Hand-over after the customer visit

The customer assembles pump and valve parts on small robot cells, which it runs and repairs itself. It needs a three-jaw parallel gripper, worked by compressed air, that picks up round parts and sets them down on centre. Most are gripped from outside. Some rings are held by the bore, where slightly less force will do.

**What it must do**
- Carry 3 kg with 0.5 MPa of air, gripping up to 20 mm above the finger seats. With faced fingers (friction 0.25) the grip should hold three times the part's weight.
- Give 150 N at each jaw there when closing, over 8 mm of travel per jaw, at 100 mm/s.
- Bring parts to the same centre within 0.1 mm.
- Report one end of the travel, chosen by the user, to a 24 V input that supplies 20 mA.

**Room and mass**
The cells have little headroom: 55 mm from mounting face to finger seat, inside a 145 mm circle, without hoses and lead. The robot can spare 1.2 kg, without fingers.

**What it meets**
- Adapter plate: three M6 bolts on a 70 mm circle, a 25 mm spigot, and a 5 mm dowel 22 mm from the centre, in line with one bolt.
- Existing fingers: two M6 screws 14 mm apart, and a 9 mm slot, 3.5 mm deep, crossed by a 4 mm key.
- Air: two hoses with M5 fittings. Pressure can rise to 0.7 MPa.

**Use**
Ten cycles a minute over two shifts, indoors, 5 to 60 °C, with light dust and no coolant. The customer's fitters want to renew the worn parts of one jaw at the bench, with hand tools, and leave the other two jaws in place.

**Business**
About 1,000 a year, at a middle price: repair cost counts as much as purchase price. Our shop is a machining shop. This volume won't pay for moulds or dies, and assembly is by hand.

**Design reasoning**

**What the grip asks of the air**

Three kilograms weigh 29 N, so three times that is 88 N of friction. Three fingers at friction 0.25 need 118 N each. The 150 N target is therefore the harder one, and it applies 20 mm above the finger seats, where the jaw tilts hardest in its guide.

The other load case is 0.7 MPa with one finger touching first. The parts that keep the jaws in step then carry the other two jaws' thrust.

**Getting the force under 55 mm**

The usual layout is one central piston that pulls three jaws inward through wedge hooks. With 45° wedges, 8 mm of jaw travel takes 8 mm of piston travel. A 4 mm base, a 10 mm piston, its travel and 17 mm of jaw and guide use 39 mm, which leaves 16 mm for the hooks. It just fits. But all the force then crosses sloping, sliding faces that must be hardened and ground, and freeing one jaw means disturbing the piston that serves all three.

I put a horizontal piston under each jaw instead. The height adds up as 4 mm of floor, a 25 mm bore, 3 mm of roof, a 6 mm jaw slot, 7 mm of lips and 4 mm of finger pad: 49 mm. The body becomes a three-armed star, with the bolts in low webs between the arms.

A 25 mm bore has 491 mm² and gives 245 N at 0.5 MPa. A 20 mm bore gives only 157 N before friction, which is too little.

**Pushing a jaw from below**

The piston's axis lies 18.5 mm below the middle of the jaw's flange, and the grip point 34 mm above it. Both forces tilt the jaw the same way. About 35 mm of flange is guided when closed. With greased friction of 0.15, grip = 245 − 0.3 × (245 × 18.5 + grip × 34) / 35, or about 160 N.

At 0.7 MPa the couple is 344 N × 52.5 mm = 18 N m, which puts about 520 N on each end of the guide. The jaw is therefore 42CrMo4 with a hardened, ground flange, sliding in hard-anodised aluminium. Play is 0.02 to 0.04 mm after coating.

A steel sleeve, clamped under the jaw by an M5 screw, hangs through a slot in the bore's roof into a cross hole in the piston. Only its 9 mm barrel touches the piston, centred on the bore's axis, so the tilting load stays in the jaw guide and off the seals.

**Keeping three jaws on one centre**

Three free pistons would let the part drift. A pinion with three racks would tie them together, but it needs cut, hardened teeth and brings backlash. Round holes can be ground closely, so I use one central crank with three equal links.

The crank's throw is 10 mm and the links are 16 mm long. Over the stroke the crank turns 42°, and the links lie at 37° to 20° to their jaws, well away from dead centre. Two link eyes and the crank's bore have 0.02 mm of play each. That is ±0.03 mm along a link, or about ±0.04 mm at a jaw.

A squeezed O-ring under the crank adds drag, so that moving jaws hold the links on one side of that play. I estimate 0.3 N m, or 9 N at each jaw.

With one jaw blocked near closed at 0.7 MPa, each free piston puts 344 / cos 37° = 430 N into its link, and the blocked jaw's link carries 860 N. Its eye has 13.5 mm² left beside the hole, so it sees 64 MPa. The 5 mm pins see 860 × 2.4 / 12.3 = 168 MPa in bending. The 8 mm pivot pin takes 3 × 430 = 1290 N and sees 1290 × 8.3 / 50.3 = 213 MPa. Its seat has only 1.5 mm of aluminium at each bore's floor, and isn't worked out yet. Crank and links are case-hardened 16MnCr5 on hardened dowels.

**Seals that never cross a hole**

The roof slot and the access hole below it open into the bore between radius 20.75 and 38.25 mm. Each piston has two cup seals. Over the whole stroke the inner one stays inside radius 19.2 mm and the outer one beyond 41.6 mm, so neither opening sees pressure.

The inner seal still has to pass them on assembly. The bore therefore steps down to 24 mm inside radius 19.6 mm, and the smaller seal passes through the 25 mm part without touching. This costs 8 % of the opening thrust: 226 N against 245 N.

Rubber bumpers at both piston ends set the 8 mm stroke.

**Air through the body**

The three bores run into each other around a central column, which makes one opening chamber. Two pairs of low drillings, crossing under two valleys, chain the three closing chambers together. Steel balls plug the seven drillings. Two M5 ports then serve everything, with no pipes outside.

At 100 mm/s the pistons take 3 × 491 × 100 = 147 cm³/s. Through one 3.85 mm drilling that is about 13 m/s.

**Making a thousand a year**

Without moulds or dies, everything comes from plate, bar and sheet:
- The body is milled from 6061-T6 plate, bored arm by arm, drilled in a jig and hard anodised. The bores are then polished.
- Jaws and crank are milled, hardened and ground.
- Pistons, caps and drive pins are turned.
- Links and the stainless cover are laser-cut.

Seals, dowels, screws, retaining rings, bumpers, magnets and the switch are bought.

**Switch and lead**

A magnet in the piston works a two-wire switch in a groove in the arm's flank, through 2.2 mm of aluminium. As fitted it reports open jaws. Slid 8 mm inward, it reports closed ones. The lead leaves along the arm, clear of the fingers.

**Assembly, and one arm at a time on the bench**

Balls and pivot pin are pressed in first. Pistons and jaws slide in from the arm ends. With the jaws closed, each drive pin and its screw go up through a 9.5 mm hole in the mounting face. Caps and retaining rings follow, then drag ring, crank, links, washer and cover, and last the switch and label.

For repair, both air chambers are vented by hand, through vents not yet in the model, and the gripper comes off its plate. With the jaws closed, the fitter takes out one drive screw and its sleeve from below, lifts off the cover, the washer and that arm's link, and slides out the jaw. With the retaining ring out, a blade through the roof slot pushes the piston outward, first by its cross hole and then by a groove, and the cap ahead of it. The other two jaws stay in place.

**Check against the brief**

- Height and circle: met as drawn, 49 mm of 55 and under 131 mm of 145. That leaves the larger bores 6 mm of height. The check valve's place, inside the circle and clear of the bolt between the ports, must still be checked.
- Mass: about 1.0 kg by estimate, against 1.2 kg; to be weighed with the larger bores and the check valve.
- Travel: met as drawn, 8 mm per jaw; the bumpers' thickness tolerance must be set to keep it.
- 150 N per jaw: probably missed, and to be tested. The 160 N falls to about 153 N with the crank's drag, and seal friction can take it below 150 N. The 3 N left is too little for two cup seals, so the bores must grow before release, to a size worked out from the measured friction of seals, jaw guide and drag ring.
- 3 kg with three times the weight held: met by calculation. It needs 118 N per jaw of about 153 N, which leaves 35 N of grip to lose to seal friction.
- Grip by the bore: about 140 N by the same sum, before seal friction. The customer must be asked how much is enough.
- 100 mm/s: to be tested with the check valve and the customer's valve and hoses.
- Centre within 0.1 mm: to be tested. A side force that overcomes the drag uses up the joint play.
- Plate, fingers and M5 fittings: met in nominal size (M6 on 70 mm, 25 mm register, dowel at 22 mm; M6 14 mm apart, 9 mm pads, 4 mm key gap; M5 ports). The pads' fit must be set to the customer's slots.
- End-of-travel signal: met, at either end; the switch takes 10 to 30 V and 5 to 20 mA.
- Wear at ten cycles a minute, and 5 to 60 °C: to be tested.
- 0.7 MPa: not shown until the pivot's seat is worked out.
- One-arm repair: met as drawn, but the gripper must leave its plate.
- Price and repair cost: not costed; both must be before release.

Weak spots, all open: 
- The jaw slots have no wipers, so dust can reach the grease. Wipers must be added. 
- Nothing holds the part if the air fails: before release, a double piloted check valve must be added at the M5 ports, to keep the grip from outside and by the bore, and how long the seals then hold has to be tested. It needs a hand vent for each chamber, because it also traps air behind the caps and pistons that the fitter takes out. The model still has the 25 mm bores, and lacks the check valve and the hand vents. 
- The retaining ring's groove has a 1.5 mm margin where the standard asks for 1.8 mm. At 0.7 MPa the cap pushes with 372 N, only 2.9 MPa of shear there. The arms must grow by 0.3 mm to give the full margin.

design.py (build123d, millimetres) builds the pieces and their assembly, and ends with product, the parts list, where each made piece names the folder of its shop programs. Its other words: bodies: what moves as one, the first standing still; joins: how the copies of a body hold; joints: a tree, each at 0 in the pose drawn; flexible: thin and springy; stops: copies that meet at the end of a range; loops: pins that close a linkage; cables: drawn only; order: each copy with the way it comes from, and how far; show: about six seconds of the product at work; stands: false if it is held, hung or bolted down; mounted: what a wall, door or bench holds; part_of: the larger machine; yearly: how many are made in a year; spec: the ratings, loads, sizes and flows of such a product; drives: what moves each axis; tools: tool points with their payload; tolerances: datums, sizes and fits that matter, by piece.

FILE: design.py
"""Thin three-jaw pneumatic centring gripper: three radial pistons, three master jaws, one synchronising crank with three links."""

from math import acos, asin, cos, degrees, hypot, pi, radians, sin, tan

from build123d import *


# Along an arm, "r" is the distance from the gripper's axis and "t" the distance to the left of the arm's middle.
# The jaws are drawn closed.
NEAR, RIGHT, LEFT = 270, 30, 150
ARMS = (NEAR, RIGHT, LEFT)
VALLEYS = tuple(arm + 60 for arm in ARMS)
REAR_VALLEY, FRONT_VALLEY = RIGHT + 60, LEFT + 60
STROKE = 8  # of each jaw
PRESSURE, TOP_PRESSURE = 0.5, 0.7  # MPa
DRILL_POINT = 118
COAT_ROOM = 0.025  # hard anodising closes a bore or a slot by so much

# Body outline
ARM_R, ARM_W, BODY_H = 63, 43, 45
CORNER_L, CORNER_ANGLE, CORNER_BLEND = 7.5, 30, 5
END_W = ARM_W - 2 * CORNER_L * tan(radians(CORNER_ANGLE))
VALLEY_FILLET, TOP_CHAMFER = 10, 3.5
VALLEY_R = (ARM_W / 2 + VALLEY_FILLET) / sin(radians(60)) - VALLEY_FILLET
WEB_H, WEB_ARC = 10, 130
LEAD_IN = 0.3

# Mounting face: three M6 bolts, ISO 273 medium holes
MOUNT_PCD, MOUNT_D, MOUNT_CHAMFER = 70, 6.6, 0.3
REGISTER_D, REGISTER_DEPTH = 25, 2  # H7
DOWEL_D, DOWEL_PILOT, DOWEL_DEPTH, DOWEL_R = 5, 4.8, 6, 22  # H7
REAM_ROOM = 1  # a pilot hole goes so much deeper than its reamer

# Cylinder bores; they meet round a central column and share one opening chamber.
# They are stepped: the inner seal's free lip passes clear of every opening, and first touches on the step's cone.
BORE_D, BORE_Z = 25, 16.5
INNER_BORE_D, STEP_R = 24, 19.6
FLOOR_R = 5.5
MOUTH_D = 26
CONE_ANGLE = 30  # leads each piston seal into its bore
STEP_L = (BORE_D - INNER_BORE_D) / 2 / tan(radians(CONE_ANGLE))
SEAT_L = (MOUTH_D - BORE_D - COAT_ROOM) / 2 / tan(radians(CONE_ANGLE))
RING_GROOVE_D, RING_GROOVE_W = 27.2, 1.3  # for a DIN 472 ring 26 x 1.2
RING_MARGIN = 1.5  # under the standard's 1.8, which is for loads far above a cap's
RING_GROOVE_R = ARM_R - RING_MARGIN - RING_GROOVE_W

# Retaining ring, DIN 472
RING_T, RING_BORE, RING_ECCENTRIC, RING_GAP = 1.2, 23, 0.7, 5.5
EYE_D, EYE_R, EYE_ANGLE, LUG_D, RING_TURN = 2, 11.5, 24, 4.1, 4

# Cap
CAP_D = MOUTH_D - 0.1
CAP_T = 5
CAP_R = RING_GROOVE_R + RING_GROOVE_W - RING_T - CAP_T  # inner face
CAP_PLAY = 0.5  # the cap goes in so much further, to let the ring snap in; air then holds it against the ring
SEAT_R = CAP_R - CAP_PLAY - (CAP_D - BORE_D - COAT_ROOM) / 2 / tan(radians(CONE_ANGLE))  # foot of the outer cone
ORING_BORE, ORING_CORD = 23.5, 1.5
ORING_GROOVE_D, ORING_GROOVE_W = 23.6, 2
ORING_GROOVE_AT = (CAP_T - ORING_GROOVE_W) / 2

# ISO 3601-2 lead-ins: the cap's O-ring is squeezed at the mouth, swells into the ring groove, and is squeezed again behind it
ENTRY_ANGLE, ENTRY_L = 20, 1.1  # their edges are brushed round
ENTRY_D = MOUTH_D + 2 * ENTRY_L * tan(radians(ENTRY_ANGLE))

# Jaw guides: the flange bears on floor, roof and both sides, and the neck runs clear
SLOT_Z, SLOT_W, SLOT_H, NECK_W = 32, 19, 6, 9.2
JAW_PLAY = 0.04 + COAT_ROOM
LIP_CHAMFER = 0.6  # under the lips; it clears the root of the jaw's neck and carries grease

# Synchroniser: three equal links tie the jaws to one crank; all its pins are hardened m6 dowels in H6 holes
PIN_D, PIN_L, PIN_Z = 5, 10, 32.4
PRESS, PIN_PLAY = 0.01, 0.02  # a pin's seat is so much under size, and its bearing so much over
JAW_PIN_R, THROW, LINK_L = 15.5, 10, 16
LINK_EYE_D, LINK_W, LINK_FILLET, LINK_T, LINK_Z = 8.4, 5, 3, 4, 38
PIN_BOSS_R = 4.5  # metal round a pressed pin, in jaw and crank
CRANK_Z, CRANK_T, HUB_D, HUB_FILLET = 32.2, 5.7, 11, 0.2
CRANK_ROOM_D = 40
PIVOT_D, PIVOT_L, PIVOT_PILOT, PIVOT_DEPTH = 8, 26, 7.8, 14.8
PIVOT_PRESS = 0.015  # in aluminium
WASHER_D, WASHER_T = 15, 1  # between hub and cover; it also keeps the links down

# A squeezed O-ring drags on the crank, so that the moving jaws keep all links on one side of their play.
# It runs on the unbroken land between the crank's bore and its pin holes.
DRAG_BORE, DRAG_CORD, DRAG_SQUEEZE, DRAG_GROOVE_W = 11, 2, 0.45, 2.7  # 90 Shore A
DRAG_FORCE = 150  # N along the pivot; it gives about 0.3 N m, or 9 N at each jaw
DRAG_R, DRAG_Z = DRAG_BORE / 2 + DRAG_CORD - DRAG_GROOVE_W / 2, CRANK_Z - DRAG_CORD + DRAG_SQUEEZE  # the groove's outer wall centres the ring

# Master jaw; its pads take a finger with two M6 screws
JAW_TAIL_R, TAIL_ANGLE, FLANGE_END_R = JAW_PIN_R - PIN_BOSS_R, 45, 54.5
FLANGE_W, FLANGE_H = SLOT_W - JAW_PLAY, SLOT_H - JAW_PLAY
PAD_R, PAD_PITCH, PAD_L, PAD_W, PAD_H = 32, 14, 10, 9, 4
PADS = (PAD_R, PAD_R + PAD_PITCH)
JAW_NECK_R, JAW_END_R = PADS[0] - PAD_L / 2, PADS[1] + PAD_L / 2
JAW_H = BODY_H + PAD_H - SLOT_Z
HEEL_R, HEEL_H = 21, 11  # the neck runs on under the cover, for the drive screw's thread
ROOT_FILLET = 0.5
FINGER_M, FINGER_CORE = 6, 5
FINGER_THREAD, FINGER_DRILL = 9, 12  # depths

# Drive pin: a sleeve screwed under the jaw. Only its barrel touches the piston, on the bore's axis, so the piston bears no side load.
DRIVE_R, DRIVE_D, DRIVE_L, DRIVE_BORE, BARREL_D = 25.5, 8, 18.5, 5.3, 9
DRIVE_Z = SLOT_Z - DRIVE_L
BARREL_L = 2 * (BORE_Z - DRIVE_Z)
BARREL_PLAY, BARREL_LEAD = 0.1, 0.5
DRIVE_M, DRIVE_CORE, DRIVE_SCREW_L = 5, 4.2, 25  # class 12.9, tightened to 7 N m
DRIVE_RELIEF, DRIVE_THREAD, DRIVE_DRILL = 1.2, 7.7, 8.9  # depths; the thread starts above the hardened skin
ROOF_SLOT_W, ROOF_SLOT_L, ROOF_SLOT_Z = 9, STROKE + DRIVE_D + 1.5, 27.5
ACCESS_D, ACCESS_DEPTH = 9.5, 6  # pin and screw go in and out through the mounting face

# Bumpers end the stroke. They give 0.4 at top pressure, so all three pistons land, whatever their lengths.
BUMPER_D, BUMPER_T, BUMPER_SEAT_D, BUMPER_SEAT_DEPTH = 10, 3, 10.2, 1.1  # 90 Shore A
BUMPER_PROUD = BUMPER_T - BUMPER_SEAT_DEPTH

# Spool piston, measured from its inner face
PISTON_R = FLOOR_R + BUMPER_PROUD
PISTON_L = CAP_R - BUMPER_PROUD - STROKE - PISTON_R
PISTON_PLAY, LAND, PISTON_STEP_AT = 0.2, 1.1, 14.5
PISTON_D, INNER_PISTON_D = BORE_D - PISTON_PLAY, INNER_BORE_D - PISTON_PLAY
SEAL_H, SEAL_GROOVE_W = 3, 2.7
SEAL_GROOVES = ((LAND, INNER_BORE_D), (PISTON_L - LAND - SEAL_GROOVE_W, BORE_D))  # where each starts, and its bore
PRY_AT, PRY_W, PRY_D = 6, 4, 17  # a blade in this groove pushes piston and cap out for service
PIN_AT = DRIVE_R - PISTON_R
CLOCK_D, CLOCK_DEPTH, CLOCK_PITCH = 2, 3, 14.5  # for the two pins of the fitting tool, which holds the cross hole upright
MAGNET_D, MAGNET_H, MAGNET_AT = 4, 2, 26  # magnetised across its diameter and bonded with its poles along the bore
POCKET_D, POCKET_DEPTH = 4.1, 2.5  # one a side, for a switch on either flank

# Piston cup seal
SEAL_W, SEAL_HEEL, SEAL_LIP, SEAL_FLARE = 2.4, 1.2, 0.7, 0.3

# Cover
COVER_T, COVER_SEAT_R, COVER_GAP, COVER_INSET, COVER_CORNER = 1.5, 26, 0.2, 0.5, 0.5
COVER_Z = BODY_H - COVER_T
CRANK_H = COVER_Z - WASHER_T - CRANK_Z
SCREW_AT = (21, 15.5)  # r, t
SCREW_M, SCREW_CORE, SCREW_CLEAR, SCREW_L = 4, 3.3, 4.5, 8
SCREW_THREAD, SCREW_DRILL = 8, 10.5  # depths

# Air ways, each closed by a ball pressed into its reamed mouth
BALL_D, BALL_SUNK, WAY_D = 4, 0.1, 3.85  # wide enough for a drill of this length
BALL_SEAT_D, BALL_SEAT_DEPTH = BALL_D - 0.05, 5
LOW_WAY_T, LOW_WAY_Z = 10.5, 3.5
LOW_WAY_SPLAY, LOW_WAY_L = 10, 53.8  # two of these cross under a valley, and each runs 1.3 past the crossing
LOW_WAYS = ((NEAR, 1), (RIGHT, -1), (RIGHT, 1), (LEFT, -1))  # arm and side; they chain the cap chambers
HIGH_WAY_T, HIGH_WAY_Z = 14.3, 25.5
OPEN_SIDE, CLOSE_SIDE = (RIGHT, 1), (LEFT, -1)  # the flanks that carry the ports
OPEN_WAY_L, CLOSE_WAY_L, VALLEY_WAY_L = 53, 30, 18
PORT_M, PORT_CORE, PORT_R, PORT_THREAD, PORT_DRILL = 5, 4.2, 36, 5, 7  # M5 x 0.8 ports
CRESCENT_D, CRESCENT_REACH = 14, 17  # a milled crescent opens a way into a cap chamber
CRESCENT_R = SEAT_R + SEAL_FLARE / tan(radians(CONE_ANGLE))  # where the cone is still as wide as the outer seal's free lip

# Switch grooves, switch and label
GROOVES = ((NEAR, 1), (RIGHT, -1))
GROOVE_DEPTH, GROOVE_W, GROOVE_H, GROOVE_MOUTH = 6.8, 7, 4.8, 5
GROOVE_END_R = 23  # lets a switch slide in far enough to report closed jaws
GROOVE_T = ARM_W / 2 - GROOVE_DEPTH
SWITCH_R, CLAMP_L, SWITCH_L, SWITCH_PLAY = 30.5, 8, 7, 0.3
SWITCH_SCREW_M, SWITCH_SCREW_L, SWITCH_SCREW_AT = 2.5, 5, 3.8
TANG_L, TANG_W, TANG_T, TANG_Z = 3, 4.5, 1.5, 1.8
LAMP_L, LAMP_W, LAMP_H = 2.5, 3, 0.3
LEAD_D, LEAD_T, LEAD_END, SLEEVE_D, SLEEVE_L = 3.4, 19, (123, 21), 4.2, 2.5
LABEL_L, LABEL_H, LABEL_T, LABEL_R, LABEL_Z = 33, 18, 0.2, 36, 24

BASE = (Align.CENTER, Align.CENTER, Align.MIN)


def spot(arm, r, t=0, z=0):
    """A point of an arm, in the gripper's frame."""
    return Vector(r, t, z).rotate(Axis.Z, arm)


def across(arm, r, z=BORE_Z):
    """The plane across an arm at r: x is t, y is up, z points outward."""
    return Plane(spot(arm, r, 0, z), x_dir=spot(arm, 0, 1), z_dir=spot(arm, 1))


def flank(arm, side, r, t, z):
    """A plane parallel to an arm's flank: x runs outward along the arm, z leaves the flank."""
    return Plane(spot(arm, r, side * t, z), x_dir=spot(arm, 1), z_dir=spot(arm, 0, side))


def point_length(d):
    return d / 2 / tan(radians(DRILL_POINT / 2))


def drilled(*steps, chamfer=0):
    """A blind hole from the origin down -Z: steps of (diameter, depth), ending in the drill's point."""
    mouth = steps[0][0] / 2
    outline, top = [(0, 0), *([(mouth + chamfer, 0)] if chamfer else [])], chamfer
    for d, depth in steps:
        outline += [(d / 2, -top), (d / 2, -depth)]
        top = depth
    with BuildPart(mode=Mode.PRIVATE) as hole:
        with BuildSketch(Plane.XZ):
            Polygon(*outline, (0, -top - point_length(steps[-1][0])), align=None)
        revolve(axis=Axis.Z)
    return hole.part


def air_ways():
    """Each plugged drilling: its mouth, the way out of it, and its length."""
    splay = radians(LOW_WAY_SPLAY)
    low = [(spot(arm, ARM_R, side * LOW_WAY_T, LOW_WAY_Z), spot(arm, cos(splay), -side * sin(splay)), LOW_WAY_L) for arm, side in LOW_WAYS]
    high = [(spot(arm, ARM_R, side * HIGH_WAY_T, HIGH_WAY_Z), spot(arm, 1), length) for (arm, side), length in ((OPEN_SIDE, OPEN_WAY_L), (CLOSE_SIDE, CLOSE_WAY_L))]
    return [*low, *high, (spot(REAR_VALLEY, VALLEY_R, 0, HIGH_WAY_Z), spot(REAR_VALLEY, 1), VALLEY_WAY_L)]


def ports():
    """The opening and the closing port."""
    return [flank(arm, side, PORT_R, ARM_W / 2, HIGH_WAY_Z) for arm, side in (OPEN_SIDE, CLOSE_SIDE)]


def crescents(arm):
    """The centres of an arm's crescents, across and above the bore's axis."""
    low_t = LOW_WAY_T + (ARM_R - CRESCENT_R) * tan(radians(LOW_WAY_SPLAY))
    ways = [(side * low_t, LOW_WAY_Z - BORE_Z) for on, side in LOW_WAYS if on == arm]
    if arm == CLOSE_SIDE[0]:
        ways.append((CLOSE_SIDE[1] * HIGH_WAY_T, HIGH_WAY_Z - BORE_Z))
    return [tuple(v * (CRESCENT_REACH - CRESCENT_D / 2) / hypot(*way) for v in way) for way in ways]


def arm_corners():
    """The corners of one arm's end, anticlockwise, as r and t."""
    return [(ARM_R - CORNER_L, -ARM_W / 2), (ARM_R, -END_W / 2), (ARM_R, END_W / 2), (ARM_R - CORNER_L, ARM_W / 2)]


def star(corners, fillet_radius):
    """Three arms with these end corners, joined by round valleys."""
    half = corners[-1][1]
    with BuildSketch(mode=Mode.PRIVATE) as plan:
        Polygon(*[spot(arm, *p) for arm in ARMS for p in (*corners, (half / tan(radians(60)), half))], align=None)
        fillet(plan.vertices().sort_by_distance((0, 0, 0))[:3], fillet_radius)
    return plan.sketch


def crank_angle(travel=0):
    """From a jaw's axis to its crank pin."""
    r = JAW_PIN_R + travel
    return degrees(acos((THROW**2 + r**2 - LINK_L**2) / (2 * THROW * r)))


def link_angle(travel=0):
    """From a jaw's axis to its link."""
    return degrees(asin(THROW * sin(radians(crank_angle(travel))) / LINK_L))


def flange_outline():
    """The jaw's flange from above; its tail is pointed, to pass the crank."""
    tip = JAW_PIN_R - PIN_BOSS_R / sin(radians(TAIL_ANGLE))
    shoulder = tip + FLANGE_W / 2 / tan(radians(TAIL_ANGLE))
    with BuildSketch(mode=Mode.PRIVATE) as plan:
        Polygon((tip, 0), (shoulder, -FLANGE_W / 2), (FLANGE_END_R, -FLANGE_W / 2), (FLANGE_END_R, FLANGE_W / 2), (shoulder, FLANGE_W / 2), align=None)
        fillet(plan.vertices().sort_by(Axis.X)[0], PIN_BOSS_R)
    return plan.sketch


def crank_outline():
    with BuildSketch(mode=Mode.PRIVATE) as plan:
        RegularPolygon(THROW / 2 + PIN_BOSS_R, 3, major_radius=False)
        fillet(plan.vertices(), PIN_BOSS_R)
    return plan.sketch


def make_body():
    corners = arm_corners()
    inner, outer = (INNER_BORE_D + COAT_ROOM) / 2, (BORE_D + COAT_ROOM) / 2
    with BuildPart() as body:
        # Arms and webs
        with BuildSketch() as arms:
            add(star(corners, VALLEY_FILLET))
            fillet(arms.vertices().sort_by_distance((0, 0, 0))[-6:], CORNER_BLEND)
        extrude(amount=BODY_H)
        chamfer(body.edges().group_by(Axis.Z)[-1], TOP_CHAMFER)
        with BuildSketch() as webs:
            with BuildLine():
                for arm in ARMS:
                    Polyline(*[spot(arm, *p) for p in corners])
                    RadiusArc(spot(arm, *corners[-1]), spot(arm + 120, *corners[0]), WEB_ARC)
            make_face()
            fillet(webs.vertices().sort_by_distance((0, 0, 0))[-6:], CORNER_BLEND)
        extrude(amount=WEB_H)

        # Mounting face
        with Locations((0, 0, WEB_H)), PolarLocations(MOUNT_PCD / 2, 3, REAR_VALLEY):
            Cylinder(MOUNT_D / 2, 2 * WEB_H, mode=Mode.SUBTRACT)
            with Locations((0, 0, -MOUNT_CHAMFER)):
                Cone(MOUNT_D / 2, MOUNT_D / 2 + MOUNT_CHAMFER, MOUNT_CHAMFER, align=BASE, mode=Mode.SUBTRACT)
        Cylinder(REGISTER_D / 2, REGISTER_DEPTH, align=BASE, mode=Mode.SUBTRACT)
        Cone(REGISTER_D / 2 + LEAD_IN, REGISTER_D / 2, LEAD_IN, align=BASE, mode=Mode.SUBTRACT)
        dowel_hole = drilled((DOWEL_D, DOWEL_DEPTH), (DOWEL_PILOT, DOWEL_DEPTH + REAM_ROOM), chamfer=LEAD_IN)
        add(Plane(spot(FRONT_VALLEY, DOWEL_R), z_dir=(0, 0, -1)) * dowel_hole, mode=Mode.SUBTRACT)
        access_hole = drilled((ACCESS_D, ACCESS_DEPTH), chamfer=LEAD_IN)
        add([Plane(spot(arm, DRIVE_R), z_dir=(0, 0, -1)) * access_hole for arm in ARMS], mode=Mode.SUBTRACT)

        # Cover seat, crank room, groove for the drag ring, pivot hole
        with BuildSketch(Plane.XY.offset(COVER_Z)):
            RegularPolygon(COVER_SEAT_R, 3, major_radius=False, rotation=REAR_VALLEY)
        extrude(amount=COVER_T, mode=Mode.SUBTRACT)
        with Locations((0, 0, SLOT_Z)):
            Cylinder(CRANK_ROOM_D / 2, BODY_H, align=BASE, mode=Mode.SUBTRACT)
        with BuildSketch(Plane.XY.offset(DRAG_Z)):
            Circle(DRAG_R + DRAG_GROOVE_W / 2)
            Circle(DRAG_R - DRAG_GROOVE_W / 2, mode=Mode.SUBTRACT)
        extrude(amount=SLOT_Z - DRAG_Z, mode=Mode.SUBTRACT)
        pivot_hole = drilled((PIVOT_D - PIVOT_PRESS, PIVOT_DEPTH), (PIVOT_PILOT, PIVOT_DEPTH + REAM_ROOM), chamfer=LEAD_IN)
        add(Pos(0, 0, SLOT_Z) * pivot_hole, mode=Mode.SUBTRACT)
        screw_hole = drilled((SCREW_M, SCREW_THREAD), (SCREW_CORE, SCREW_DRILL))
        add([Pos(spot(arm, *SCREW_AT, COVER_Z)) * screw_hole for arm in ARMS], mode=Mode.SUBTRACT)

        for arm in ARMS:
            # T-slot, and the drive pin's slot in its floor
            with BuildSketch(across(arm, ARM_R, SLOT_Z)):
                Rectangle(SLOT_W, SLOT_H, align=(Align.CENTER, Align.MIN))
                Rectangle(NECK_W, BODY_H - SLOT_Z, align=(Align.CENTER, Align.MIN))
                with Locations((0, SLOT_H)):
                    Trapezoid(NECK_W + 2 * LIP_CHAMFER, LIP_CHAMFER, 45, align=(Align.CENTER, Align.MIN))
            extrude(amount=JAW_TAIL_R - ARM_R, mode=Mode.SUBTRACT)
            with BuildSketch(Plane.XY.offset(ROOF_SLOT_Z)):
                with Locations(spot(arm, DRIVE_R + STROKE / 2)):
                    SlotOverall(ROOF_SLOT_L, ROOF_SLOT_W, rotation=arm)
            extrude(amount=SLOT_Z - ROOF_SLOT_Z, mode=Mode.SUBTRACT)

            # Stepped bore, cap seat with its lead-ins, ring groove and crescents
            with BuildSketch(Plane((0, 0, BORE_Z), x_dir=spot(arm, 1), z_dir=(0, 0, 1))):
                Polygon((FLOOR_R, 0), (ARM_R, 0), (ARM_R, ENTRY_D / 2), (ARM_R - ENTRY_L, MOUTH_D / 2),
                        (RING_GROOVE_R, MOUTH_D / 2), (RING_GROOVE_R, ENTRY_D / 2), (RING_GROOVE_R - ENTRY_L, MOUTH_D / 2),
                        (SEAT_R + SEAT_L, MOUTH_D / 2), (SEAT_R, outer), (STEP_R + STEP_L, outer), (STEP_R, inner), (FLOOR_R, inner), align=None)
                with Locations((RING_GROOVE_R, 0)):
                    Rectangle(RING_GROOVE_W, RING_GROOVE_D / 2, align=Align.MIN)
            revolve(axis=Axis((0, 0, BORE_Z), spot(arm, 1)), mode=Mode.SUBTRACT)
            with BuildSketch(across(arm, CRESCENT_R)):
                with Locations(*crescents(arm)):
                    Circle(CRESCENT_D / 2)
            extrude(amount=RING_GROOVE_W, mode=Mode.SUBTRACT)

        # Switch grooves, open at the arm's end
        for arm, side in GROOVES:
            for width, height in ((GROOVE_W, GROOVE_H), (GROOVE_MOUTH, GROOVE_DEPTH)):
                with BuildSketch(flank(arm, side, ARM_R, GROOVE_T, BORE_Z)):
                    SlotCenterToCenter(2 * (ARM_R - GROOVE_END_R), width)
                extrude(amount=height, mode=Mode.SUBTRACT)

        # Air ways and ports; a drill starts clear of a slanted or hollow face
        for mouth, out, length in air_ways():
            add(Plane(mouth + out, z_dir=out) * drilled((BALL_SEAT_D, BALL_SEAT_DEPTH + 1), (WAY_D, length + 1)), mode=Mode.SUBTRACT)
        port_hole = drilled((PORT_M, PORT_THREAD), (PORT_CORE, PORT_DRILL))
        add([port * port_hole for port in ports()], mode=Mode.SUBTRACT)
    return body.part


def make_jaw():
    """X is r with the jaw closed; it slides on Z = 0."""
    with BuildPart() as jaw:
        extrude(flange_outline(), amount=FLANGE_H)
        chamfer(jaw.edges().group_by(Axis.Z)[0] + jaw.edges().group_by(Axis.Z)[-1], LEAD_IN)
        for start, top in ((HEEL_R, HEEL_H), (JAW_NECK_R, JAW_H - PAD_H)):
            with Locations(((start + JAW_END_R) / 2, 0, FLANGE_H)):
                Box(JAW_END_R - start, PAD_W, top - FLANGE_H, align=BASE)
        with Locations(*[(r, 0, JAW_H - PAD_H) for r in PADS]):
            Box(PAD_L, PAD_W, PAD_H, align=BASE)
        chamfer(jaw.edges().group_by(Axis.Z)[-1], LEAD_IN)
        crosswise = jaw.edges().filter_by(Axis.Y).filter_by_position(Axis.Z, FLANGE_H + 1, JAW_H - 1)
        fillet(crosswise.filter_by_position(Axis.X, HEEL_R + 1, JAW_END_R), ROOT_FILLET)
        flange_top = jaw.faces().filter_by(Plane.XY).sort_by(Axis.Z)[1]
        fillet(flange_top.inner_wires()[0].edges(), ROOT_FILLET)
        finger_hole = drilled((FINGER_M, FINGER_THREAD), (FINGER_CORE, FINGER_DRILL))
        add([Pos(r, 0, JAW_H) * finger_hole for r in PADS], mode=Mode.SUBTRACT)
        add(Plane((DRIVE_R, 0, 0), z_dir=(0, 0, -1)) * drilled((DRIVE_BORE, DRIVE_RELIEF), (DRIVE_M, DRIVE_THREAD), (DRIVE_CORE, DRIVE_DRILL)), mode=Mode.SUBTRACT)
        with Locations((JAW_PIN_R, 0, FLANGE_H)):
            CounterSinkHole((PIN_D - PRESS) / 2, (PIN_D - PRESS) / 2 + LEAD_IN, FLANGE_H, 90)
    return jaw.part


def make_drive_pin():
    """Along Z from the face under the screw's head."""
    shank, barrel = DRIVE_D / 2, BARREL_D / 2
    with BuildPart() as drive_pin:
        with BuildSketch(Plane.XZ):
            Polygon((0, 0), (barrel - LEAD_IN, 0), (barrel, LEAD_IN), (barrel, BARREL_L - LEAD_IN),
                    (shank, BARREL_L - LEAD_IN + (barrel - shank) / tan(radians(CONE_ANGLE))), (shank, DRIVE_L), (0, DRIVE_L), align=None)
        revolve(axis=Axis.Z)
        Hole(DRIVE_BORE / 2)
    return drive_pin.part


def make_piston():
    """Along Z from the inner face; the drive pin passes along Y."""
    inner, outer = INNER_PISTON_D / 2, PISTON_D / 2
    with BuildPart() as piston:
        with BuildSketch(Plane.XZ):
            Polygon((0, 0), (inner - LEAD_IN, 0), (inner, LEAD_IN), (inner, PISTON_STEP_AT), (outer, PISTON_STEP_AT + STEP_L),
                    (outer, PISTON_L - LEAD_IN), (outer - LEAD_IN, PISTON_L), (0, PISTON_L), align=None)
            with Locations(*[(bore / 2 - SEAL_H, z) for z, bore in SEAL_GROOVES]):
                Rectangle(SEAL_H, SEAL_GROOVE_W, align=Align.MIN, mode=Mode.SUBTRACT)
            with Locations((PRY_D / 2, PRY_AT)):
                Rectangle(PRY_D, PRY_W, align=Align.MIN, mode=Mode.SUBTRACT)
        revolve(axis=Axis.Z)

        # Bumper seats, cross hole, holes for the fitting tool, magnet pockets
        with Locations((0, 0, 0), (0, 0, PISTON_L)):
            Cylinder(BUMPER_SEAT_D / 2, 2 * BUMPER_SEAT_DEPTH, mode=Mode.SUBTRACT)
        cross = (BARREL_D + BARREL_PLAY) / 2
        with Locations(*[Plane((0, side * outer, PIN_AT), z_dir=(0, side, 0)) for side in (1, -1)]):
            CounterSinkHole(cross, cross + BARREL_LEAD, outer, 90)
        clock_hole = drilled((CLOCK_D, CLOCK_DEPTH))
        add([Pos(side * CLOCK_PITCH / 2, 0, PISTON_L) * clock_hole for side in (1, -1)], mode=Mode.SUBTRACT)
        pocket = drilled((POCKET_D, POCKET_DEPTH))
        add([Plane((side * outer, 0, MAGNET_AT), z_dir=(side, 0, 0)) * pocket for side in (1, -1)], mode=Mode.SUBTRACT)
    return piston.part


def make_cap():
    """Along Z from the inner face; it may go in either way round."""
    with BuildPart() as cap:
        with BuildSketch(Plane.XZ):
            Rectangle(CAP_D / 2, CAP_T, align=Align.MIN)
            with Locations((ORING_GROOVE_D / 2, ORING_GROOVE_AT)):
                Rectangle(ORING_GROOVE_W, ORING_GROOVE_W, align=Align.MIN, mode=Mode.SUBTRACT)
        revolve(axis=Axis.Z)
    return cap.part


def make_crank():
    """One crank pin stands on +X."""
    with BuildPart() as crank:
        extrude(crank_outline(), amount=CRANK_T)
        Cylinder(HUB_D / 2, CRANK_H, align=BASE)
        fillet(crank.faces().filter_by(Plane.XY).sort_by(Axis.Z)[1].inner_wires()[0].edges(), HUB_FILLET)
        with Locations(Plane.XY.reverse()):
            CounterSinkHole((PIVOT_D + PIN_PLAY) / 2, (PIVOT_D + PIN_PLAY) / 2 + LEAD_IN, CRANK_H, 90)
        with Locations((0, 0, CRANK_T)), PolarLocations(THROW, 3):
            CounterSinkHole((PIN_D - PRESS) / 2, (PIN_D - PRESS) / 2 + LEAD_IN, CRANK_T, 90)
    return crank.part


def make_link():
    """Along X from the middle of one eye."""
    eyes = ((0, 0), (LINK_L, 0))
    with BuildPart() as link:
        with BuildSketch() as plan:
            Rectangle(LINK_L, LINK_W, align=(Align.MIN, Align.CENTER))
            with Locations(*eyes):
                Circle(LINK_EYE_D / 2)
            fillet([v for v in plan.vertices() if abs(abs(v.Y) - LINK_W / 2) < 0.01], LINK_FILLET)
            with Locations(*eyes):
                Circle((PIN_D + PIN_PLAY) / 2, mode=Mode.SUBTRACT)
        extrude(amount=LINK_T)
    return link.part


def make_cover():
    r, half = COVER_SEAT_R - COVER_GAP, ARM_W / 2 - COVER_INSET
    with BuildPart() as cover:
        with BuildSketch() as plan:
            add(star([(r, -half), (r, half)], VALLEY_FILLET + COVER_INSET))
            fillet(plan.vertices().sort_by_distance((0, 0, 0))[-6:], COVER_CORNER)
            with Locations(*[spot(arm, *SCREW_AT) for arm in ARMS]):
                Circle(SCREW_CLEAR / 2, mode=Mode.SUBTRACT)
        extrude(amount=COVER_T)
    return cover.part


# Bought parts


def pin(d, length):
    with BuildPart() as dowel:
        Cylinder(d / 2, length, align=BASE)
        chamfer(dowel.edges().filter_by(GeomType.CIRCLE), d / 10)
    return dowel.part


def sleeve(bore, d, length):
    with BuildPart() as ring:
        Cylinder(d / 2, length, align=BASE)
        Hole(bore / 2)
    return ring.part


def o_ring(bore, cord):
    with BuildPart() as ring:
        Torus((bore + cord) / 2, cord / 2)
    return ring.part


def make_link_pin():
    return pin(PIN_D, PIN_L)


def make_pivot_pin():
    return pin(PIVOT_D, PIVOT_L)


def make_magnet():
    with BuildPart() as magnet:
        Cylinder(MAGNET_D / 2, MAGNET_H, align=BASE)
        chamfer(magnet.edges().filter_by(GeomType.CIRCLE), 0.15)
    return magnet.part


def make_bumper():
    with BuildPart() as bumper:
        Cylinder(BUMPER_D / 2, BUMPER_T, align=BASE)
    return bumper.part


def make_thrust_washer():
    return sleeve(PIVOT_D + 0.1, WASHER_D, WASHER_T)


def make_drive_screw():
    """ISO 4762 socket cap screw."""
    head_d, key, socket = 8.5, 4, 2.75
    with BuildPart() as screw:
        Cylinder(head_d / 2, DRIVE_M, align=BASE)
        with Locations((0, 0, -DRIVE_SCREW_L)):
            Cylinder(DRIVE_M / 2, DRIVE_SCREW_L, align=BASE)
        chamfer([screw.edges().sort_by(Axis.Z)[end] for end in (0, -1)], DRIVE_M / 10)
        with BuildSketch(Plane.XY.offset(DRIVE_M)):
            RegularPolygon(key / 2, 6, major_radius=False)
        extrude(amount=-socket, mode=Mode.SUBTRACT)
    return screw.part


def make_cover_screw():
    """ISO 7380 button head."""
    head_d, head_h, rim, crown_d, key = 7.6, 2.2, 0.35, 3.1, 2.5
    with BuildPart() as screw:
        with BuildSketch(Plane.XZ):
            with BuildLine():
                Polyline((crown_d / 2, head_h), (0, head_h), (0, -SCREW_L), (SCREW_M / 2 - 0.45, -SCREW_L), (SCREW_M / 2, 0.45 - SCREW_L),
                         (SCREW_M / 2, 0), (head_d / 2, 0), (head_d / 2, rim))
                RadiusArc((head_d / 2, rim), (crown_d / 2, head_h), -SCREW_M)
            make_face()
        revolve(axis=Axis.Z)
        with BuildSketch(Plane.XY.offset(head_h)):
            RegularPolygon(key / 2, 6, major_radius=False)
        extrude(amount=-1.5, mode=Mode.SUBTRACT)
    return screw.part


def make_ball_plug():
    with BuildPart() as ball:
        Sphere(BALL_D / 2)
    return ball.part


def make_cap_o_ring():
    return o_ring(ORING_BORE, ORING_CORD)


def make_drag_ring():
    return o_ring(DRAG_BORE, DRAG_CORD)


def cup_seal(bore):
    """A cup that opens toward +Z, its lips drawn free."""
    inner, outer, root = bore / 2 - SEAL_H, bore / 2, SEAL_HEEL - SEAL_W / 2
    with BuildPart() as seal:
        with BuildSketch(Plane.XZ):
            Polygon((inner, -SEAL_W / 2), (outer - SEAL_FLARE / 2, -SEAL_W / 2), (outer + SEAL_FLARE, SEAL_W / 2), (outer + SEAL_FLARE - SEAL_LIP, SEAL_W / 2),
                    (outer - 1.5 * SEAL_LIP, root), (inner + 1.5 * SEAL_LIP, root), (inner - SEAL_FLARE + SEAL_LIP, SEAL_W / 2), (inner - SEAL_FLARE, SEAL_W / 2), align=None)
        revolve(axis=Axis.Z)
    return seal.part


def make_inner_seal():
    return cup_seal(INNER_BORE_D)


def make_outer_seal():
    return cup_seal(BORE_D)


def make_retaining_ring():
    """As it sits in its groove, the eyes toward -Y."""
    eyes = [spot(270 + side * EYE_ANGLE, EYE_R) for side in (1, -1)]
    with BuildPart() as ring:
        with BuildSketch():
            Circle(RING_GROOVE_D / 2)
            with Locations((0, -RING_ECCENTRIC)):
                Circle(RING_BORE / 2, mode=Mode.SUBTRACT)
            with Locations(*eyes):
                Circle(LUG_D / 2)
                Circle(EYE_D / 2, mode=Mode.SUBTRACT)
            Rectangle(RING_GAP, RING_GROOVE_D, align=(Align.CENTER, Align.MAX), mode=Mode.SUBTRACT)
        extrude(amount=RING_T)
    return ring.part


def switch_section(shoulder, height):
    """The T-section of the switch, across X, from the groove's floor; only the clamp's shoulders bear under the groove's lips."""
    with BuildSketch(Plane.YZ, mode=Mode.PRIVATE) as section:
        with Locations((0, SWITCH_PLAY)):
            Rectangle(GROOVE_W - SWITCH_PLAY, shoulder - SWITCH_PLAY, align=(Align.CENTER, Align.MIN))
            Rectangle(GROOVE_MOUTH - SWITCH_PLAY, height - SWITCH_PLAY, align=(Align.CENTER, Align.MIN))
    return section.sketch


def switch_tang():
    """The clamp's dovetailed tang, which lies in the switch's case."""
    with BuildPart(mode=Mode.PRIVATE) as tang:
        with BuildSketch(Plane.XY.offset(TANG_Z)):
            Polygon((0, -TANG_W / 4), (TANG_L, -TANG_W / 2), (TANG_L, TANG_W / 2), (0, TANG_W / 4), align=None)
        extrude(amount=TANG_T)
    return tang.part


def make_switch():
    top = GROOVE_DEPTH - LAMP_H
    with BuildPart() as switch:
        extrude(switch_section(GROOVE_H - SWITCH_PLAY, top), amount=SWITCH_L)
        with Locations((SWITCH_L / 2, 0, top)):
            Box(LAMP_L, LAMP_W, LAMP_H, align=BASE)
        with BuildSketch(Plane.YZ.offset(SWITCH_L)):
            with Locations((0, LEAD_T - GROOVE_T)):
                Circle(SLEEVE_D / 2)
        extrude(amount=SLEEVE_L)
        add(switch_tang(), mode=Mode.SUBTRACT)
    return switch.part


def make_switch_clamp():
    with BuildPart() as clamp:
        extrude(switch_section(GROOVE_H, SWITCH_SCREW_L), amount=CLAMP_L)
        with Locations((SWITCH_SCREW_AT, 0)):
            Hole(SWITCH_SCREW_M / 2)
        add(Pos(CLAMP_L, 0) * switch_tang())
    return clamp.part


def make_switch_screw():
    """Low socket head; its tip bears on the groove's floor and lifts the clamp against the lips."""
    head_d, head_h, key, lift = 4.2, 1.4, 1.5, 0.3
    with BuildPart() as screw:
        Cylinder(SWITCH_SCREW_M / 2, SWITCH_SCREW_L + lift, align=BASE)
        with Locations((0, 0, SWITCH_SCREW_L + lift)):
            Cylinder(head_d / 2, head_h, align=BASE)
        with BuildSketch(Plane.XY.offset(SWITCH_SCREW_L + lift + head_h)):
            RegularPolygon(key / 2, 6, major_radius=False)
        extrude(amount=-1, mode=Mode.SUBTRACT)
    return screw.part


def make_label():
    with BuildPart() as label:
        with BuildSketch():
            RectangleRounded(LABEL_L, LABEL_H, 0.5)
        extrude(amount=LABEL_T)
    return label.part


MAGNET_SIDES = {LEFT: 1, **dict(GROOVES)}  # in an arm with a switch groove, the magnet faces it
SWITCH_ARM, SWITCH_SIDE = GROOVES[1]
LABEL_PLANE = flank(NEAR, -1, LABEL_R, ARM_W / 2, LABEL_Z)


def on_piston(arm, at):
    return across(arm, PISTON_R + at).location


def jaw_pin(arm, z):
    return spot(arm, JAW_PIN_R, 0, z)


def crank_pin(arm, z):
    return spot(arm + crank_angle(), THROW, 0, z)


def in_groove(r):
    return flank(SWITCH_ARM, SWITCH_SIDE, r, GROOVE_T, BORE_Z).location

if __name__ == "__main__":
    jaw, piston, cap, ball = make_jaw(), make_piston(), make_cap(), make_ball_plug()
    inner_seal, outer_seal, bumper, magnet = make_inner_seal(), make_outer_seal(), make_bumper(), make_magnet()
    drive_pin, drive_screw, link, link_pin = make_drive_pin(), make_drive_screw(), make_link(), make_link_pin()
    cap_ring, ring, cover_screw = make_cap_o_ring(), make_retaining_ring(), make_cover_screw()
    assembly = Compound(children=[
        Location() * make_body(),  # Body-1
        *[Location((0, 0, SLOT_Z), (0, 0, arm)) * jaw for arm in ARMS],  # Master jaw
        *[Pos(spot(arm, DRIVE_R, 0, DRIVE_Z)) * drive_pin for arm in ARMS],  # Drive pin
        *[Location(spot(arm, DRIVE_R, 0, DRIVE_Z), (180, 0, 0)) * drive_screw for arm in ARMS],  # Drive screw with thread lock
        *[on_piston(arm, 0) * piston for arm in ARMS],  # Piston
        *[on_piston(arm, SEAL_GROOVES[0][0] + SEAL_GROOVE_W / 2) * Rot(180, 0, 0) * inner_seal for arm in ARMS],  # Inner piston seal
        *[on_piston(arm, SEAL_GROOVES[1][0] + SEAL_GROOVE_W / 2) * outer_seal for arm in ARMS],  # Outer piston seal
        *[on_piston(arm, at) * bumper for arm in ARMS for at in (-BUMPER_PROUD, PISTON_L - BUMPER_SEAT_DEPTH)],  # Bumper
        *[flank(arm, MAGNET_SIDES[arm], PISTON_R + MAGNET_AT, PISTON_D / 2 - POCKET_DEPTH, BORE_Z).location * magnet for arm in ARMS],  # Magnet
        *[across(arm, CAP_R).location * cap for arm in ARMS],  # Cap
        *[across(arm, CAP_R + ORING_GROOVE_AT + ORING_GROOVE_W / 2).location * cap_ring for arm in ARMS],  # Cap O-ring
        *[across(arm, CAP_R + CAP_T).location * Rot(0, 0, RING_TURN) * ring for arm in ARMS],  # Retaining ring
        *[Pos(mouth - out * (BALL_D / 2 + BALL_SUNK)) * ball for mouth, out, _ in air_ways()],  # Ball plug
        Pos(0, 0, SLOT_Z - PIVOT_DEPTH) * make_pivot_pin(),  # Pivot pin-1
        Pos(0, 0, (DRAG_Z + CRANK_Z) / 2) * make_drag_ring(),  # Drag ring-1
        Location((0, 0, CRANK_Z), (0, 0, NEAR + crank_angle())) * make_crank(),  # Crank-1
        *[Pos(place(arm, PIN_Z)) * link_pin for place in (jaw_pin, crank_pin) for arm in ARMS],  # Link pin
        *[Location(crank_pin(arm, LINK_Z), (0, 0, arm - link_angle())) * link for arm in ARMS],  # Link
        Pos(0, 0, CRANK_Z + CRANK_H) * make_thrust_washer(),  # Thrust washer-1
        Pos(0, 0, COVER_Z) * make_cover(),  # Cover-1
        *[Pos(spot(arm, *SCREW_AT, BODY_H)) * cover_screw for arm in ARMS],  # Cover screw with thread lock
        in_groove(SWITCH_R + CLAMP_L) * make_switch(),  # Position sensor-1
        in_groove(SWITCH_R) * make_switch_clamp(),  # Sensor clamp-1
        in_groove(SWITCH_R + SWITCH_SCREW_AT) * make_switch_screw(),  # Sensor screw-1
        LABEL_PLANE.location * make_label(),  # Label-1
    ])


UP, DOWN = [0, 0, 1], [0, 0, -1]
THRUST = pi * BORE_D**2 / 4  # N for each MPa
LINK_FORCE = THRUST * TOP_PRESSURE / cos(radians(link_angle()))  # N from each piston, if one jaw is blocked near closed
LINK_MIDDLE = LINK_Z + LINK_T / 2
NUMBERED = tuple(enumerate(ARMS, 1))
CRANK_PINS = [f"Link pin-{len(ARMS) + n}" for n, _ in NUMBERED]
GUIDE_FACES = [*[spot(NEAR, PADS[1], (SLOT_W + NECK_W) / 4, SLOT_Z + z) for z in (0, SLOT_H)],  # the slots' common floor and roof, then their sides
               *[spot(arm, PADS[1], side * SLOT_W / 2, SLOT_Z + SLOT_H / 2) for arm in ARMS for side in (1, -1)]]
SENSOR = "magnetic cylinder sensor, solid state, two-wire, 10-30 V DC 5-20 mA, with lamp, clamp and 1 m lead"


def listed(vector):
    return [round(v, 4) for v in vector]


def put(copies, way, travel):
    return {"put": copies, "from": listed(way), "travel": travel}


def arm_groups(n, arm):
    """The piston, jaw, drive pin and cap of one arm, each built aside."""
    out, inward = spot(arm, 1), spot(arm, -1)
    return [
        {"group": f"piston {n}", "steps": [
            {"put": [f"Piston-{n}"]},
            put([f"Magnet-{n}"], spot(arm, 0, MAGNET_SIDES[arm]), 10),
            put([f"Bumper-{2 * n - 1}"], inward, 10),
            put([f"Bumper-{2 * n}"], out, 10),
            put([f"Inner piston seal-{n}"], inward, 15),
            put([f"Outer piston seal-{n}"], out, 15)]},
        {"group": f"jaw {n}", "steps": [{"put": [f"Master jaw-{n}"]}, put([f"Link pin-{n}"], UP, 15)]},
        {"group": f"drive pin {n}", "steps": [{"put": [f"Drive screw with thread lock-{n}"]}, put([f"Drive pin-{n}"], UP, 30)]},
        {"group": f"cap {n}", "steps": [{"put": [f"Cap-{n}"]}, put([f"Cap O-ring-{n}"], inward, 10)]},
    ]


product = {
    "name": "Thin three-jaw pneumatic gripper",
    "yearly": 1000,
    "pieces": {
        "Body": {"folder": "body", "material": "aluminium 6061-T6", "finish": "#96989a anodised aluminium"},
        "Master jaw": {"folder": "master_jaw", "material": "alloy steel 42CrMo4", "finish": "blackened steel"},
        "Piston": {"folder": "piston", "material": "aluminium 6061-T6", "finish": "anodised aluminium"},
        "Drive pin": {"folder": "drive_pin", "material": "alloy steel 42CrMo4", "finish": "blackened steel"},
        "Cap": {"folder": "cap", "material": "aluminium 6061-T6", "finish": "#e4e4e4 anodised aluminium"},
        "Crank": {"folder": "crank", "material": "case-hardening steel 16MnCr5", "finish": "steel"},
        "Link": {"folder": "link", "material": "case-hardening steel 16MnCr5", "finish": "steel"},
        "Cover": {"folder": "cover", "material": "stainless steel 304", "finish": "stainless steel"},
        "Drive screw with thread lock": {"bought": f"ISO4762 M{DRIVE_M}x{DRIVE_SCREW_L}"},
        "Link pin": {"bought": f"ISO 8734 hardened dowel pin {PIN_D} x {PIN_L}", "material": "bearing steel 100Cr6", "finish": "steel"},
        "Pivot pin": {"bought": f"ISO 8734 hardened dowel pin {PIVOT_D} x {PIVOT_L}", "material": "bearing steel 100Cr6", "finish": "steel"},
        "Drag ring": {"bought": f"ORING {DRAG_BORE}x{DRAG_CORD}", "material": "rubber NBR", "finish": "black rubber"},
        "Thrust washer": {"bought": f"bronze thrust washer {PIVOT_D} x {WASHER_D} x {WASHER_T}", "material": "phosphor bronze", "finish": "bronze"},
        **{f"{name} piston seal": {"bought": f"pneumatic piston cup seal {bore} x {bore - 2 * SEAL_H} x {SEAL_W}, NBR", "material": "rubber NBR", "finish": "black rubber"}
           for name, bore in (("Inner", INNER_BORE_D), ("Outer", BORE_D))},
        "Bumper": {"bought": f"rubber bumper disc {BUMPER_D} x {BUMPER_T}, NBR 90 Shore A", "material": "rubber NBR", "finish": "black rubber"},
        "Cap O-ring": {"bought": f"ORING {ORING_BORE}x{ORING_CORD}", "material": "rubber NBR", "finish": "black rubber"},
        "Retaining ring": {"bought": f"DIN 472 internal circlip {MOUTH_D} x {RING_T}", "material": "stainless spring steel 301", "finish": "stainless steel", "flexible": True},
        "Magnet": {"bought": f"MAGNET {MAGNET_D}x{MAGNET_H}"},
        "Cover screw with thread lock": {"bought": f"ISO7380 M{SCREW_M}x{SCREW_L}", "finish": "stainless steel"},
        "Ball plug": {"bought": f"BALL {BALL_D}", "finish": "stainless steel"},
        "Position sensor": {"bought": SENSOR, "material": "PBT-GF30", "finish": "dark grey plastic", "grams": 1},
        "Sensor clamp": {"bought": SENSOR, "material": "stainless steel 304", "finish": "stainless steel",
                         "threads": [{"male": False, "d": SWITCH_SCREW_M, "pitch": 0.45, "from": [SWITCH_SCREW_AT, 0, SWITCH_SCREW_L], "to": [SWITCH_SCREW_AT, 0, SWITCH_PLAY]}]},
        "Sensor screw": {"bought": SENSOR, "material": "stainless steel 304", "finish": "stainless steel",
                         "threads": [{"male": True, "d": SWITCH_SCREW_M, "pitch": 0.45, "from": [0, 0, SWITCH_SCREW_L], "to": [0, 0, 0]}]},
        "Label": {"bought": f"self-adhesive polyester label {LABEL_L} x {LABEL_H}", "material": "PET", "finish": "#dcdcdc plastic"},
    },
    "bodies": {
        "body": ["Body-1"],
        **{f"piston {n}": [*[f"{piece}-{n}" for piece in ("Piston", "Inner piston seal", "Outer piston seal", "Magnet")], f"Bumper-{2 * n - 1}", f"Bumper-{2 * n}"] for n, _ in NUMBERED},
        **{f"jaw {n}": [f"{piece}-{n}" for piece in ("Master jaw", "Link pin", "Drive pin", "Drive screw with thread lock")] for n, _ in NUMBERED},
        **{f"link {n}": [f"Link-{n}"] for n, _ in NUMBERED},
        "crank": ["Crank-1", *CRANK_PINS],
    },
    "joins": [
        *[[f"Ball plug-{n}", "Body-1", "press"] for n in range(1, len(air_ways()) + 1)],
        *[[f"Link pin-{n}", f"Master jaw-{n}", "press"] for n, _ in NUMBERED],
        *[[copy, "Crank-1", "press"] for copy in CRANK_PINS],
        *[[f"Bumper-{k}", f"Piston-{n}", "glue"] for n, _ in NUMBERED for k in (2 * n - 1, 2 * n)],
        *[[f"Magnet-{n}", f"Piston-{n}", "glue"] for n, _ in NUMBERED],
        ["Pivot pin-1", "Body-1", "press"],
        ["Label-1", "Body-1", "glue"],
    ],
    "joints": [
        *[{"name": f"piston {n}", "type": "slide", "on": "body", "moves": f"piston {n}", "at": listed(spot(arm, DRIVE_R, 0, BORE_Z)),
           "axis": listed(spot(arm, 1)), "range": [0, STROKE]} for n, arm in NUMBERED],
        *[{"name": f"jaw {n}", "type": "slide", "on": "body", "moves": f"jaw {n}", "at": listed(spot(arm, PAD_R, 0, SLOT_Z + SLOT_H / 2)),
           "axis": listed(spot(arm, 1)), "range": [0, STROKE]} for n, arm in NUMBERED],
        {"name": "crank", "type": "hinge", "on": "body", "moves": "crank", "at": [0, 0, CRANK_Z + CRANK_H / 2], "axis": DOWN, "range": [0, crank_angle() - crank_angle(STROKE)]},
        *[{"name": f"link {n}", "type": "hinge", "on": "crank", "moves": f"link {n}", "at": listed(crank_pin(arm, LINK_MIDDLE)), "axis": UP,
           "range": [0, crank_angle() - crank_angle(STROKE) + link_angle() - link_angle(STROKE)]} for n, arm in NUMBERED],
    ],
    "loops": [
        *[{"between": [f"piston {n}", f"jaw {n}"], "at": listed(spot(arm, DRIVE_R, 0, BORE_Z)), "axis": UP} for n, arm in NUMBERED],
        *[{"between": [f"link {n}", f"jaw {n}"], "at": listed(jaw_pin(arm, LINK_MIDDLE)), "axis": UP} for n, arm in NUMBERED],
    ],
    "stops": [{"joint": f"piston {n}", "at": at, "between": [f"Bumper-{k}", other]} for n, _ in NUMBERED for at, k, other in ((0, 2 * n - 1, "Body-1"), (STROKE, 2 * n, f"Cap-{n}"))],
    # One valve moves one axis: the crank ties the three pistons together, so their thrusts add, at 0.5 MPa 245 N each to close and 226 N to open.
    # "by" names one of the three cylinders, and the ratings are the sum of all three, closing, before friction
    "drives": [{"joint": "piston 1", "by": ["Body-1", "Piston-1"], "rated": round(len(ARMS) * THRUST * PRESSURE), "peak": round(len(ARMS) * THRUST * TOP_PRESSURE), "speed": 100}],
    "tools": [{"on": "Master jaw-1", "at": listed(spot(NEAR, PAD_R, 0, BODY_H + PAD_H)), "payload_kg": 3}],
    # Air: 0.3 to 0.7 MPa from the host's five-port valve, through the opening and the closing M5 port to all three pistons.
    # 24 V DC, 20 mA at most, from an input of the host's controller: the position sensor, through its own two-core lead.
    # The valve and the stop circuit belong to the host.
    # The lead is 1 m long and bends to the controller; only its first straight length is drawn
    "cables": [{"d": LEAD_D, "finish": "#e0e0e0 plastic",
                "through": [["body", listed(spot(SWITCH_ARM, r, SWITCH_SIDE * t, BORE_Z)), listed(spot(SWITCH_ARM, 1))]
                            for r, t in ((SWITCH_R + CLAMP_L + SWITCH_L + SLEEVE_L, LEAD_T), (ARM_R, LEAD_T), LEAD_END)]}],
    # Bores, seals, T-slots, pins and the drag ring get lithium grease as they are fitted, and the crank room is packed a third full.
    "order": [
        {"put": ["Body-1"]},
        *[put([f"Ball plug-{n}"], out, 10) for n, (_, out, _) in enumerate(air_ways(), 1)],
        put(["Pivot pin-1"], UP, 20),
        *[group for n, arm in NUMBERED for group in arm_groups(n, arm)],
        *[put([f"@piston {n}"], spot(arm, 1), ARM_R) for n, arm in NUMBERED],
        *[put([f"@jaw {n}"], spot(arm, 1), ARM_R) for n, arm in NUMBERED],
        *[put([f"@drive pin {n}"], DOWN, 45) for n, _ in NUMBERED],
        *[put([f"@cap {n}"], spot(arm, 1), 15) for n, arm in NUMBERED],
        *[put([f"Retaining ring-{n}"], spot(arm, 1), 10) for n, arm in NUMBERED],
        put(["Drag ring-1"], UP, 20),
        {"group": "crank", "steps": [{"put": ["Crank-1"]}, put(CRANK_PINS, UP, 15)]},
        put(["@crank"], UP, 20),
        put([f"Link-{n}" for n, _ in NUMBERED], UP, 15),
        put(["Thrust washer-1"], UP, 15),
        put(["Cover-1"], UP, 15),
        put([f"Cover screw with thread lock-{n}" for n, _ in NUMBERED], UP, 15),
        put(["Position sensor-1", "Sensor clamp-1", "Sensor screw-1"], spot(SWITCH_ARM, 1), 40),
        put(["Label-1"], LABEL_PLANE.z_dir, 10),
    ],
    "show": [{"move": {"piston 1": to}, "seconds": seconds} for to, seconds in ((STROKE, 1.2), (STROKE / 4, 1), (STROKE / 4, 0.8), (STROKE, 1), (0, 1.2))],
    # Sizes before the coat. Any jaw enters any slot; they are paired for 0.02 to 0.04 of play. The three links of a gripper are ground as one stack.
    "tolerances": {
        "Body": {"general": "ISO 2768-mK",
                 "datums": [listed(spot(NEAR, PADS[1])), [0, 0, REGISTER_DEPTH / 2], listed(spot(FRONT_VALLEY, DOWEL_R, 0, DOWEL_DEPTH / 2))],
                 "features": [*[{"at": listed(spot(arm, r, 0, BORE_Z)), "d": bore + COAT_ROOM, "size": "H7", "position": 0.05, "ra": 0.2}
                                for arm in ARMS for r, bore in ((JAW_PIN_R, INNER_BORE_D), (PADS[1], BORE_D))],
                              *[{"at": listed(spot(arm, CAP_R + CAP_T / 2, 0, BORE_Z)), "d": MOUTH_D, "size": "H8", "ra": 0.8} for arm in ARMS],
                              *[{"at": listed(spot(arm, r, 0, BORE_Z + up)), "place": 0.05} for arm in ARMS
                                for r, up in ((FLOOR_R, 0), (ARM_R - RING_MARGIN, (MOUTH_D + RING_GROOVE_D) / 4))],
                              *[{"at": listed(face), "place": 0.015} for face in GUIDE_FACES],
                              *[{"at": listed(spot(REAR_VALLEY, r, 0, z)), "place": 0.03} for r, z in ((DRAG_R, DRAG_Z), (CRANK_ROOM_D / 2 + 2, COVER_Z))],
                              {"at": listed(spot(REAR_VALLEY, CRANK_ROOM_D / 2, 0, LINK_Z)), "size": "H11"},
                              {"at": [0, 0, REGISTER_DEPTH / 2], "d": REGISTER_D, "size": "H7"},
                              {"at": [0, 0, SLOT_Z - PIVOT_DEPTH / 2], "size": "H6", "position": 0.02}]},
        "Master jaw": {"general": "ISO 2768-mK",
                       "datums": [[PADS[1], 0, 0], [PAD_R, FLANGE_W / 2, FLANGE_H / 2], [JAW_PIN_R, 0, FLANGE_H / 2]],
                       "features": [{"at": [JAW_PIN_R, 0, FLANGE_H / 2], "size": "H6", "position": 0.02},
                                    *[{"at": face, "place": 0.004, "ra": 0.4}
                                      for face in ([PAD_R, (FLANGE_W + PAD_W) / 4, FLANGE_H], *[[PAD_R, side * FLANGE_W / 2, FLANGE_H / 2] for side in (1, -1)])],
                                    *[{"at": face, "place": 0.015} for side in (1, -1)
                                      for face in ([PAD_R, side * PAD_W / 2, JAW_H - PAD_H / 2], [PAD_R + (PAD_PITCH + side * (PAD_PITCH - PAD_L)) / 2, 0, JAW_H - PAD_H / 2])],
                                    *[{"at": [r, 0, z], "position": 0.1} for r, z in ((DRIVE_R, FLANGE_H / 2), *[(pad, JAW_H - PAD_H / 2) for pad in PADS])]]},
        "Crank": {"general": "ISO 2768-mK",
                  "datums": [[-DRAG_R, 0, 0], [0, 0, CRANK_T / 2], [THROW, 0, CRANK_T / 2]],
                  "features": [{"at": [0, 0, CRANK_T / 2], "size": "H6", "ra": 0.4},
                               *[{"at": listed(spot(turn, THROW, 0, CRANK_T / 2)), "size": "H6", "position": 0.01} for turn in (0, 120, 240)],
                               {"at": [(HUB_D + PIVOT_D) / 4, 0, CRANK_H], "place": 0.02}]},
        "Link": {"general": "ISO 2768-mK",
                 "datums": [[LINK_L / 2, 0, 0], [0, 0, LINK_T / 2], [LINK_L, 0, LINK_T / 2]],
                 "features": [{"at": [x, 0, LINK_T / 2], "size": "H6", "position": 0.01, "ra": 0.4} for x in (0, LINK_L)]},
        "Drive pin": {"general": "ISO 2768-fH",
                      "datums": [[(DRIVE_D + DRIVE_BORE) / 4, 0, DRIVE_L], [BARREL_D / 2, 0, BARREL_L / 2]],
                      "features": [{"at": [BARREL_D / 2, 0, BARREL_L / 2], "size": "h8", "ra": 0.8}]},
        "Piston": {"general": "ISO 2768-fH",
                   "datums": [[0, 0, BUMPER_SEAT_DEPTH], [0, PISTON_D / 2, MAGNET_AT], [0, 0, PIN_AT]],
                   "features": [{"at": [0, PISTON_D / 2, MAGNET_AT], "size": "h8"},
                                {"at": [0, INNER_PISTON_D / 2, PRY_AT - 1], "size": "h8"},
                                *[{"at": [0, bore / 2 - SEAL_H, z + SEAL_GROOVE_W / 2], "size": "h9", "ra": 0.8} for z, bore in SEAL_GROOVES],
                                {"at": [(BARREL_D + BARREL_PLAY) / 2, 0, PIN_AT], "size": "H8", "position": 0.1},
                                {"at": [0, 0, PISTON_L - BUMPER_SEAT_DEPTH], "place": 0.05}]},
        "Cap": {"general": "ISO 2768-fH",
                "datums": [[0, 0, CAP_T], [CAP_D / 2, 0, ORING_GROOVE_AT / 2]],
                "features": [{"at": [CAP_D / 2, 0, ORING_GROOVE_AT / 2], "size": "h8"},
                             {"at": [ORING_GROOVE_D / 2, 0, CAP_T / 2], "size": "h9", "ra": 0.8},
                             {"at": [0, 0, 0], "place": 0.05}]},
    },
    "stands": False,
    "mounted": ["Body-1"],
    "part_of": "robot arm",
    "spec": {
        "grams": 1000,
        "volts": 24,
        "celsius": [5, 60],
        "mates": [["Body-1", f"M{PORT_M}"], ["Body-1", f"PCD {MOUNT_PCD}"], ["Master jaw-1", f"M{FINGER_M}"]],
        "work": [{"drive": "piston 1", "by": "fluid", "out": "jaw 1", "travel": STROKE, "newtons": 150, "rated": round(THRUST * PRESSURE)}],
        "loads": [{"in": "Body-1", "bar": 10 * TOP_PRESSURE},
                  *[{"on": f"Master jaw-{n}", "newtons": round(THRUST * TOP_PRESSURE), "way": listed(spot(arm, 1)), "at": listed(spot(arm, PADS[1], 0, BODY_H + PAD_H))} for n, arm in NUMBERED],
                  {"on": "Drive pin-1", "newtons": round(THRUST * TOP_PRESSURE), "way": listed(spot(NEAR, -1)), "at": listed(spot(NEAR, DRIVE_R, 0, BORE_Z))},
                  {"on": "Link pin-1", "newtons": round(2 * LINK_FORCE), "way": listed(spot(NEAR - link_angle(), -1)), "at": listed(jaw_pin(NEAR, LINK_MIDDLE))},
                  {"on": CRANK_PINS[0], "newtons": round(2 * LINK_FORCE), "way": listed(spot(NEAR - link_angle(), 1)), "at": listed(crank_pin(NEAR, LINK_MIDDLE))},
                  {"on": "Pivot pin-1", "newtons": round(3 * LINK_FORCE), "way": listed(spot(NEAR - link_angle(), 1)), "at": [0, 0, LINK_MIDDLE]},
                  {"on": "Cover-1", "newtons": DRAG_FORCE, "way": UP, "at": [0, 0, COVER_Z]}],
        "flows": [{"of": "air", "bar": 10 * TOP_PRESSURE, "in": listed(port.origin - port.z_dir), "out": listed(chamber), "bore": 1}
                  for port, chamber in zip(ports(), (spot(NEAR, FLOOR_R + BUMPER_PROUD / 2, (BUMPER_D + INNER_BORE_D) / 4, BORE_Z), spot(NEAR, CAP_R - STROKE / 2, 0, BORE_Z)))],
    },
}
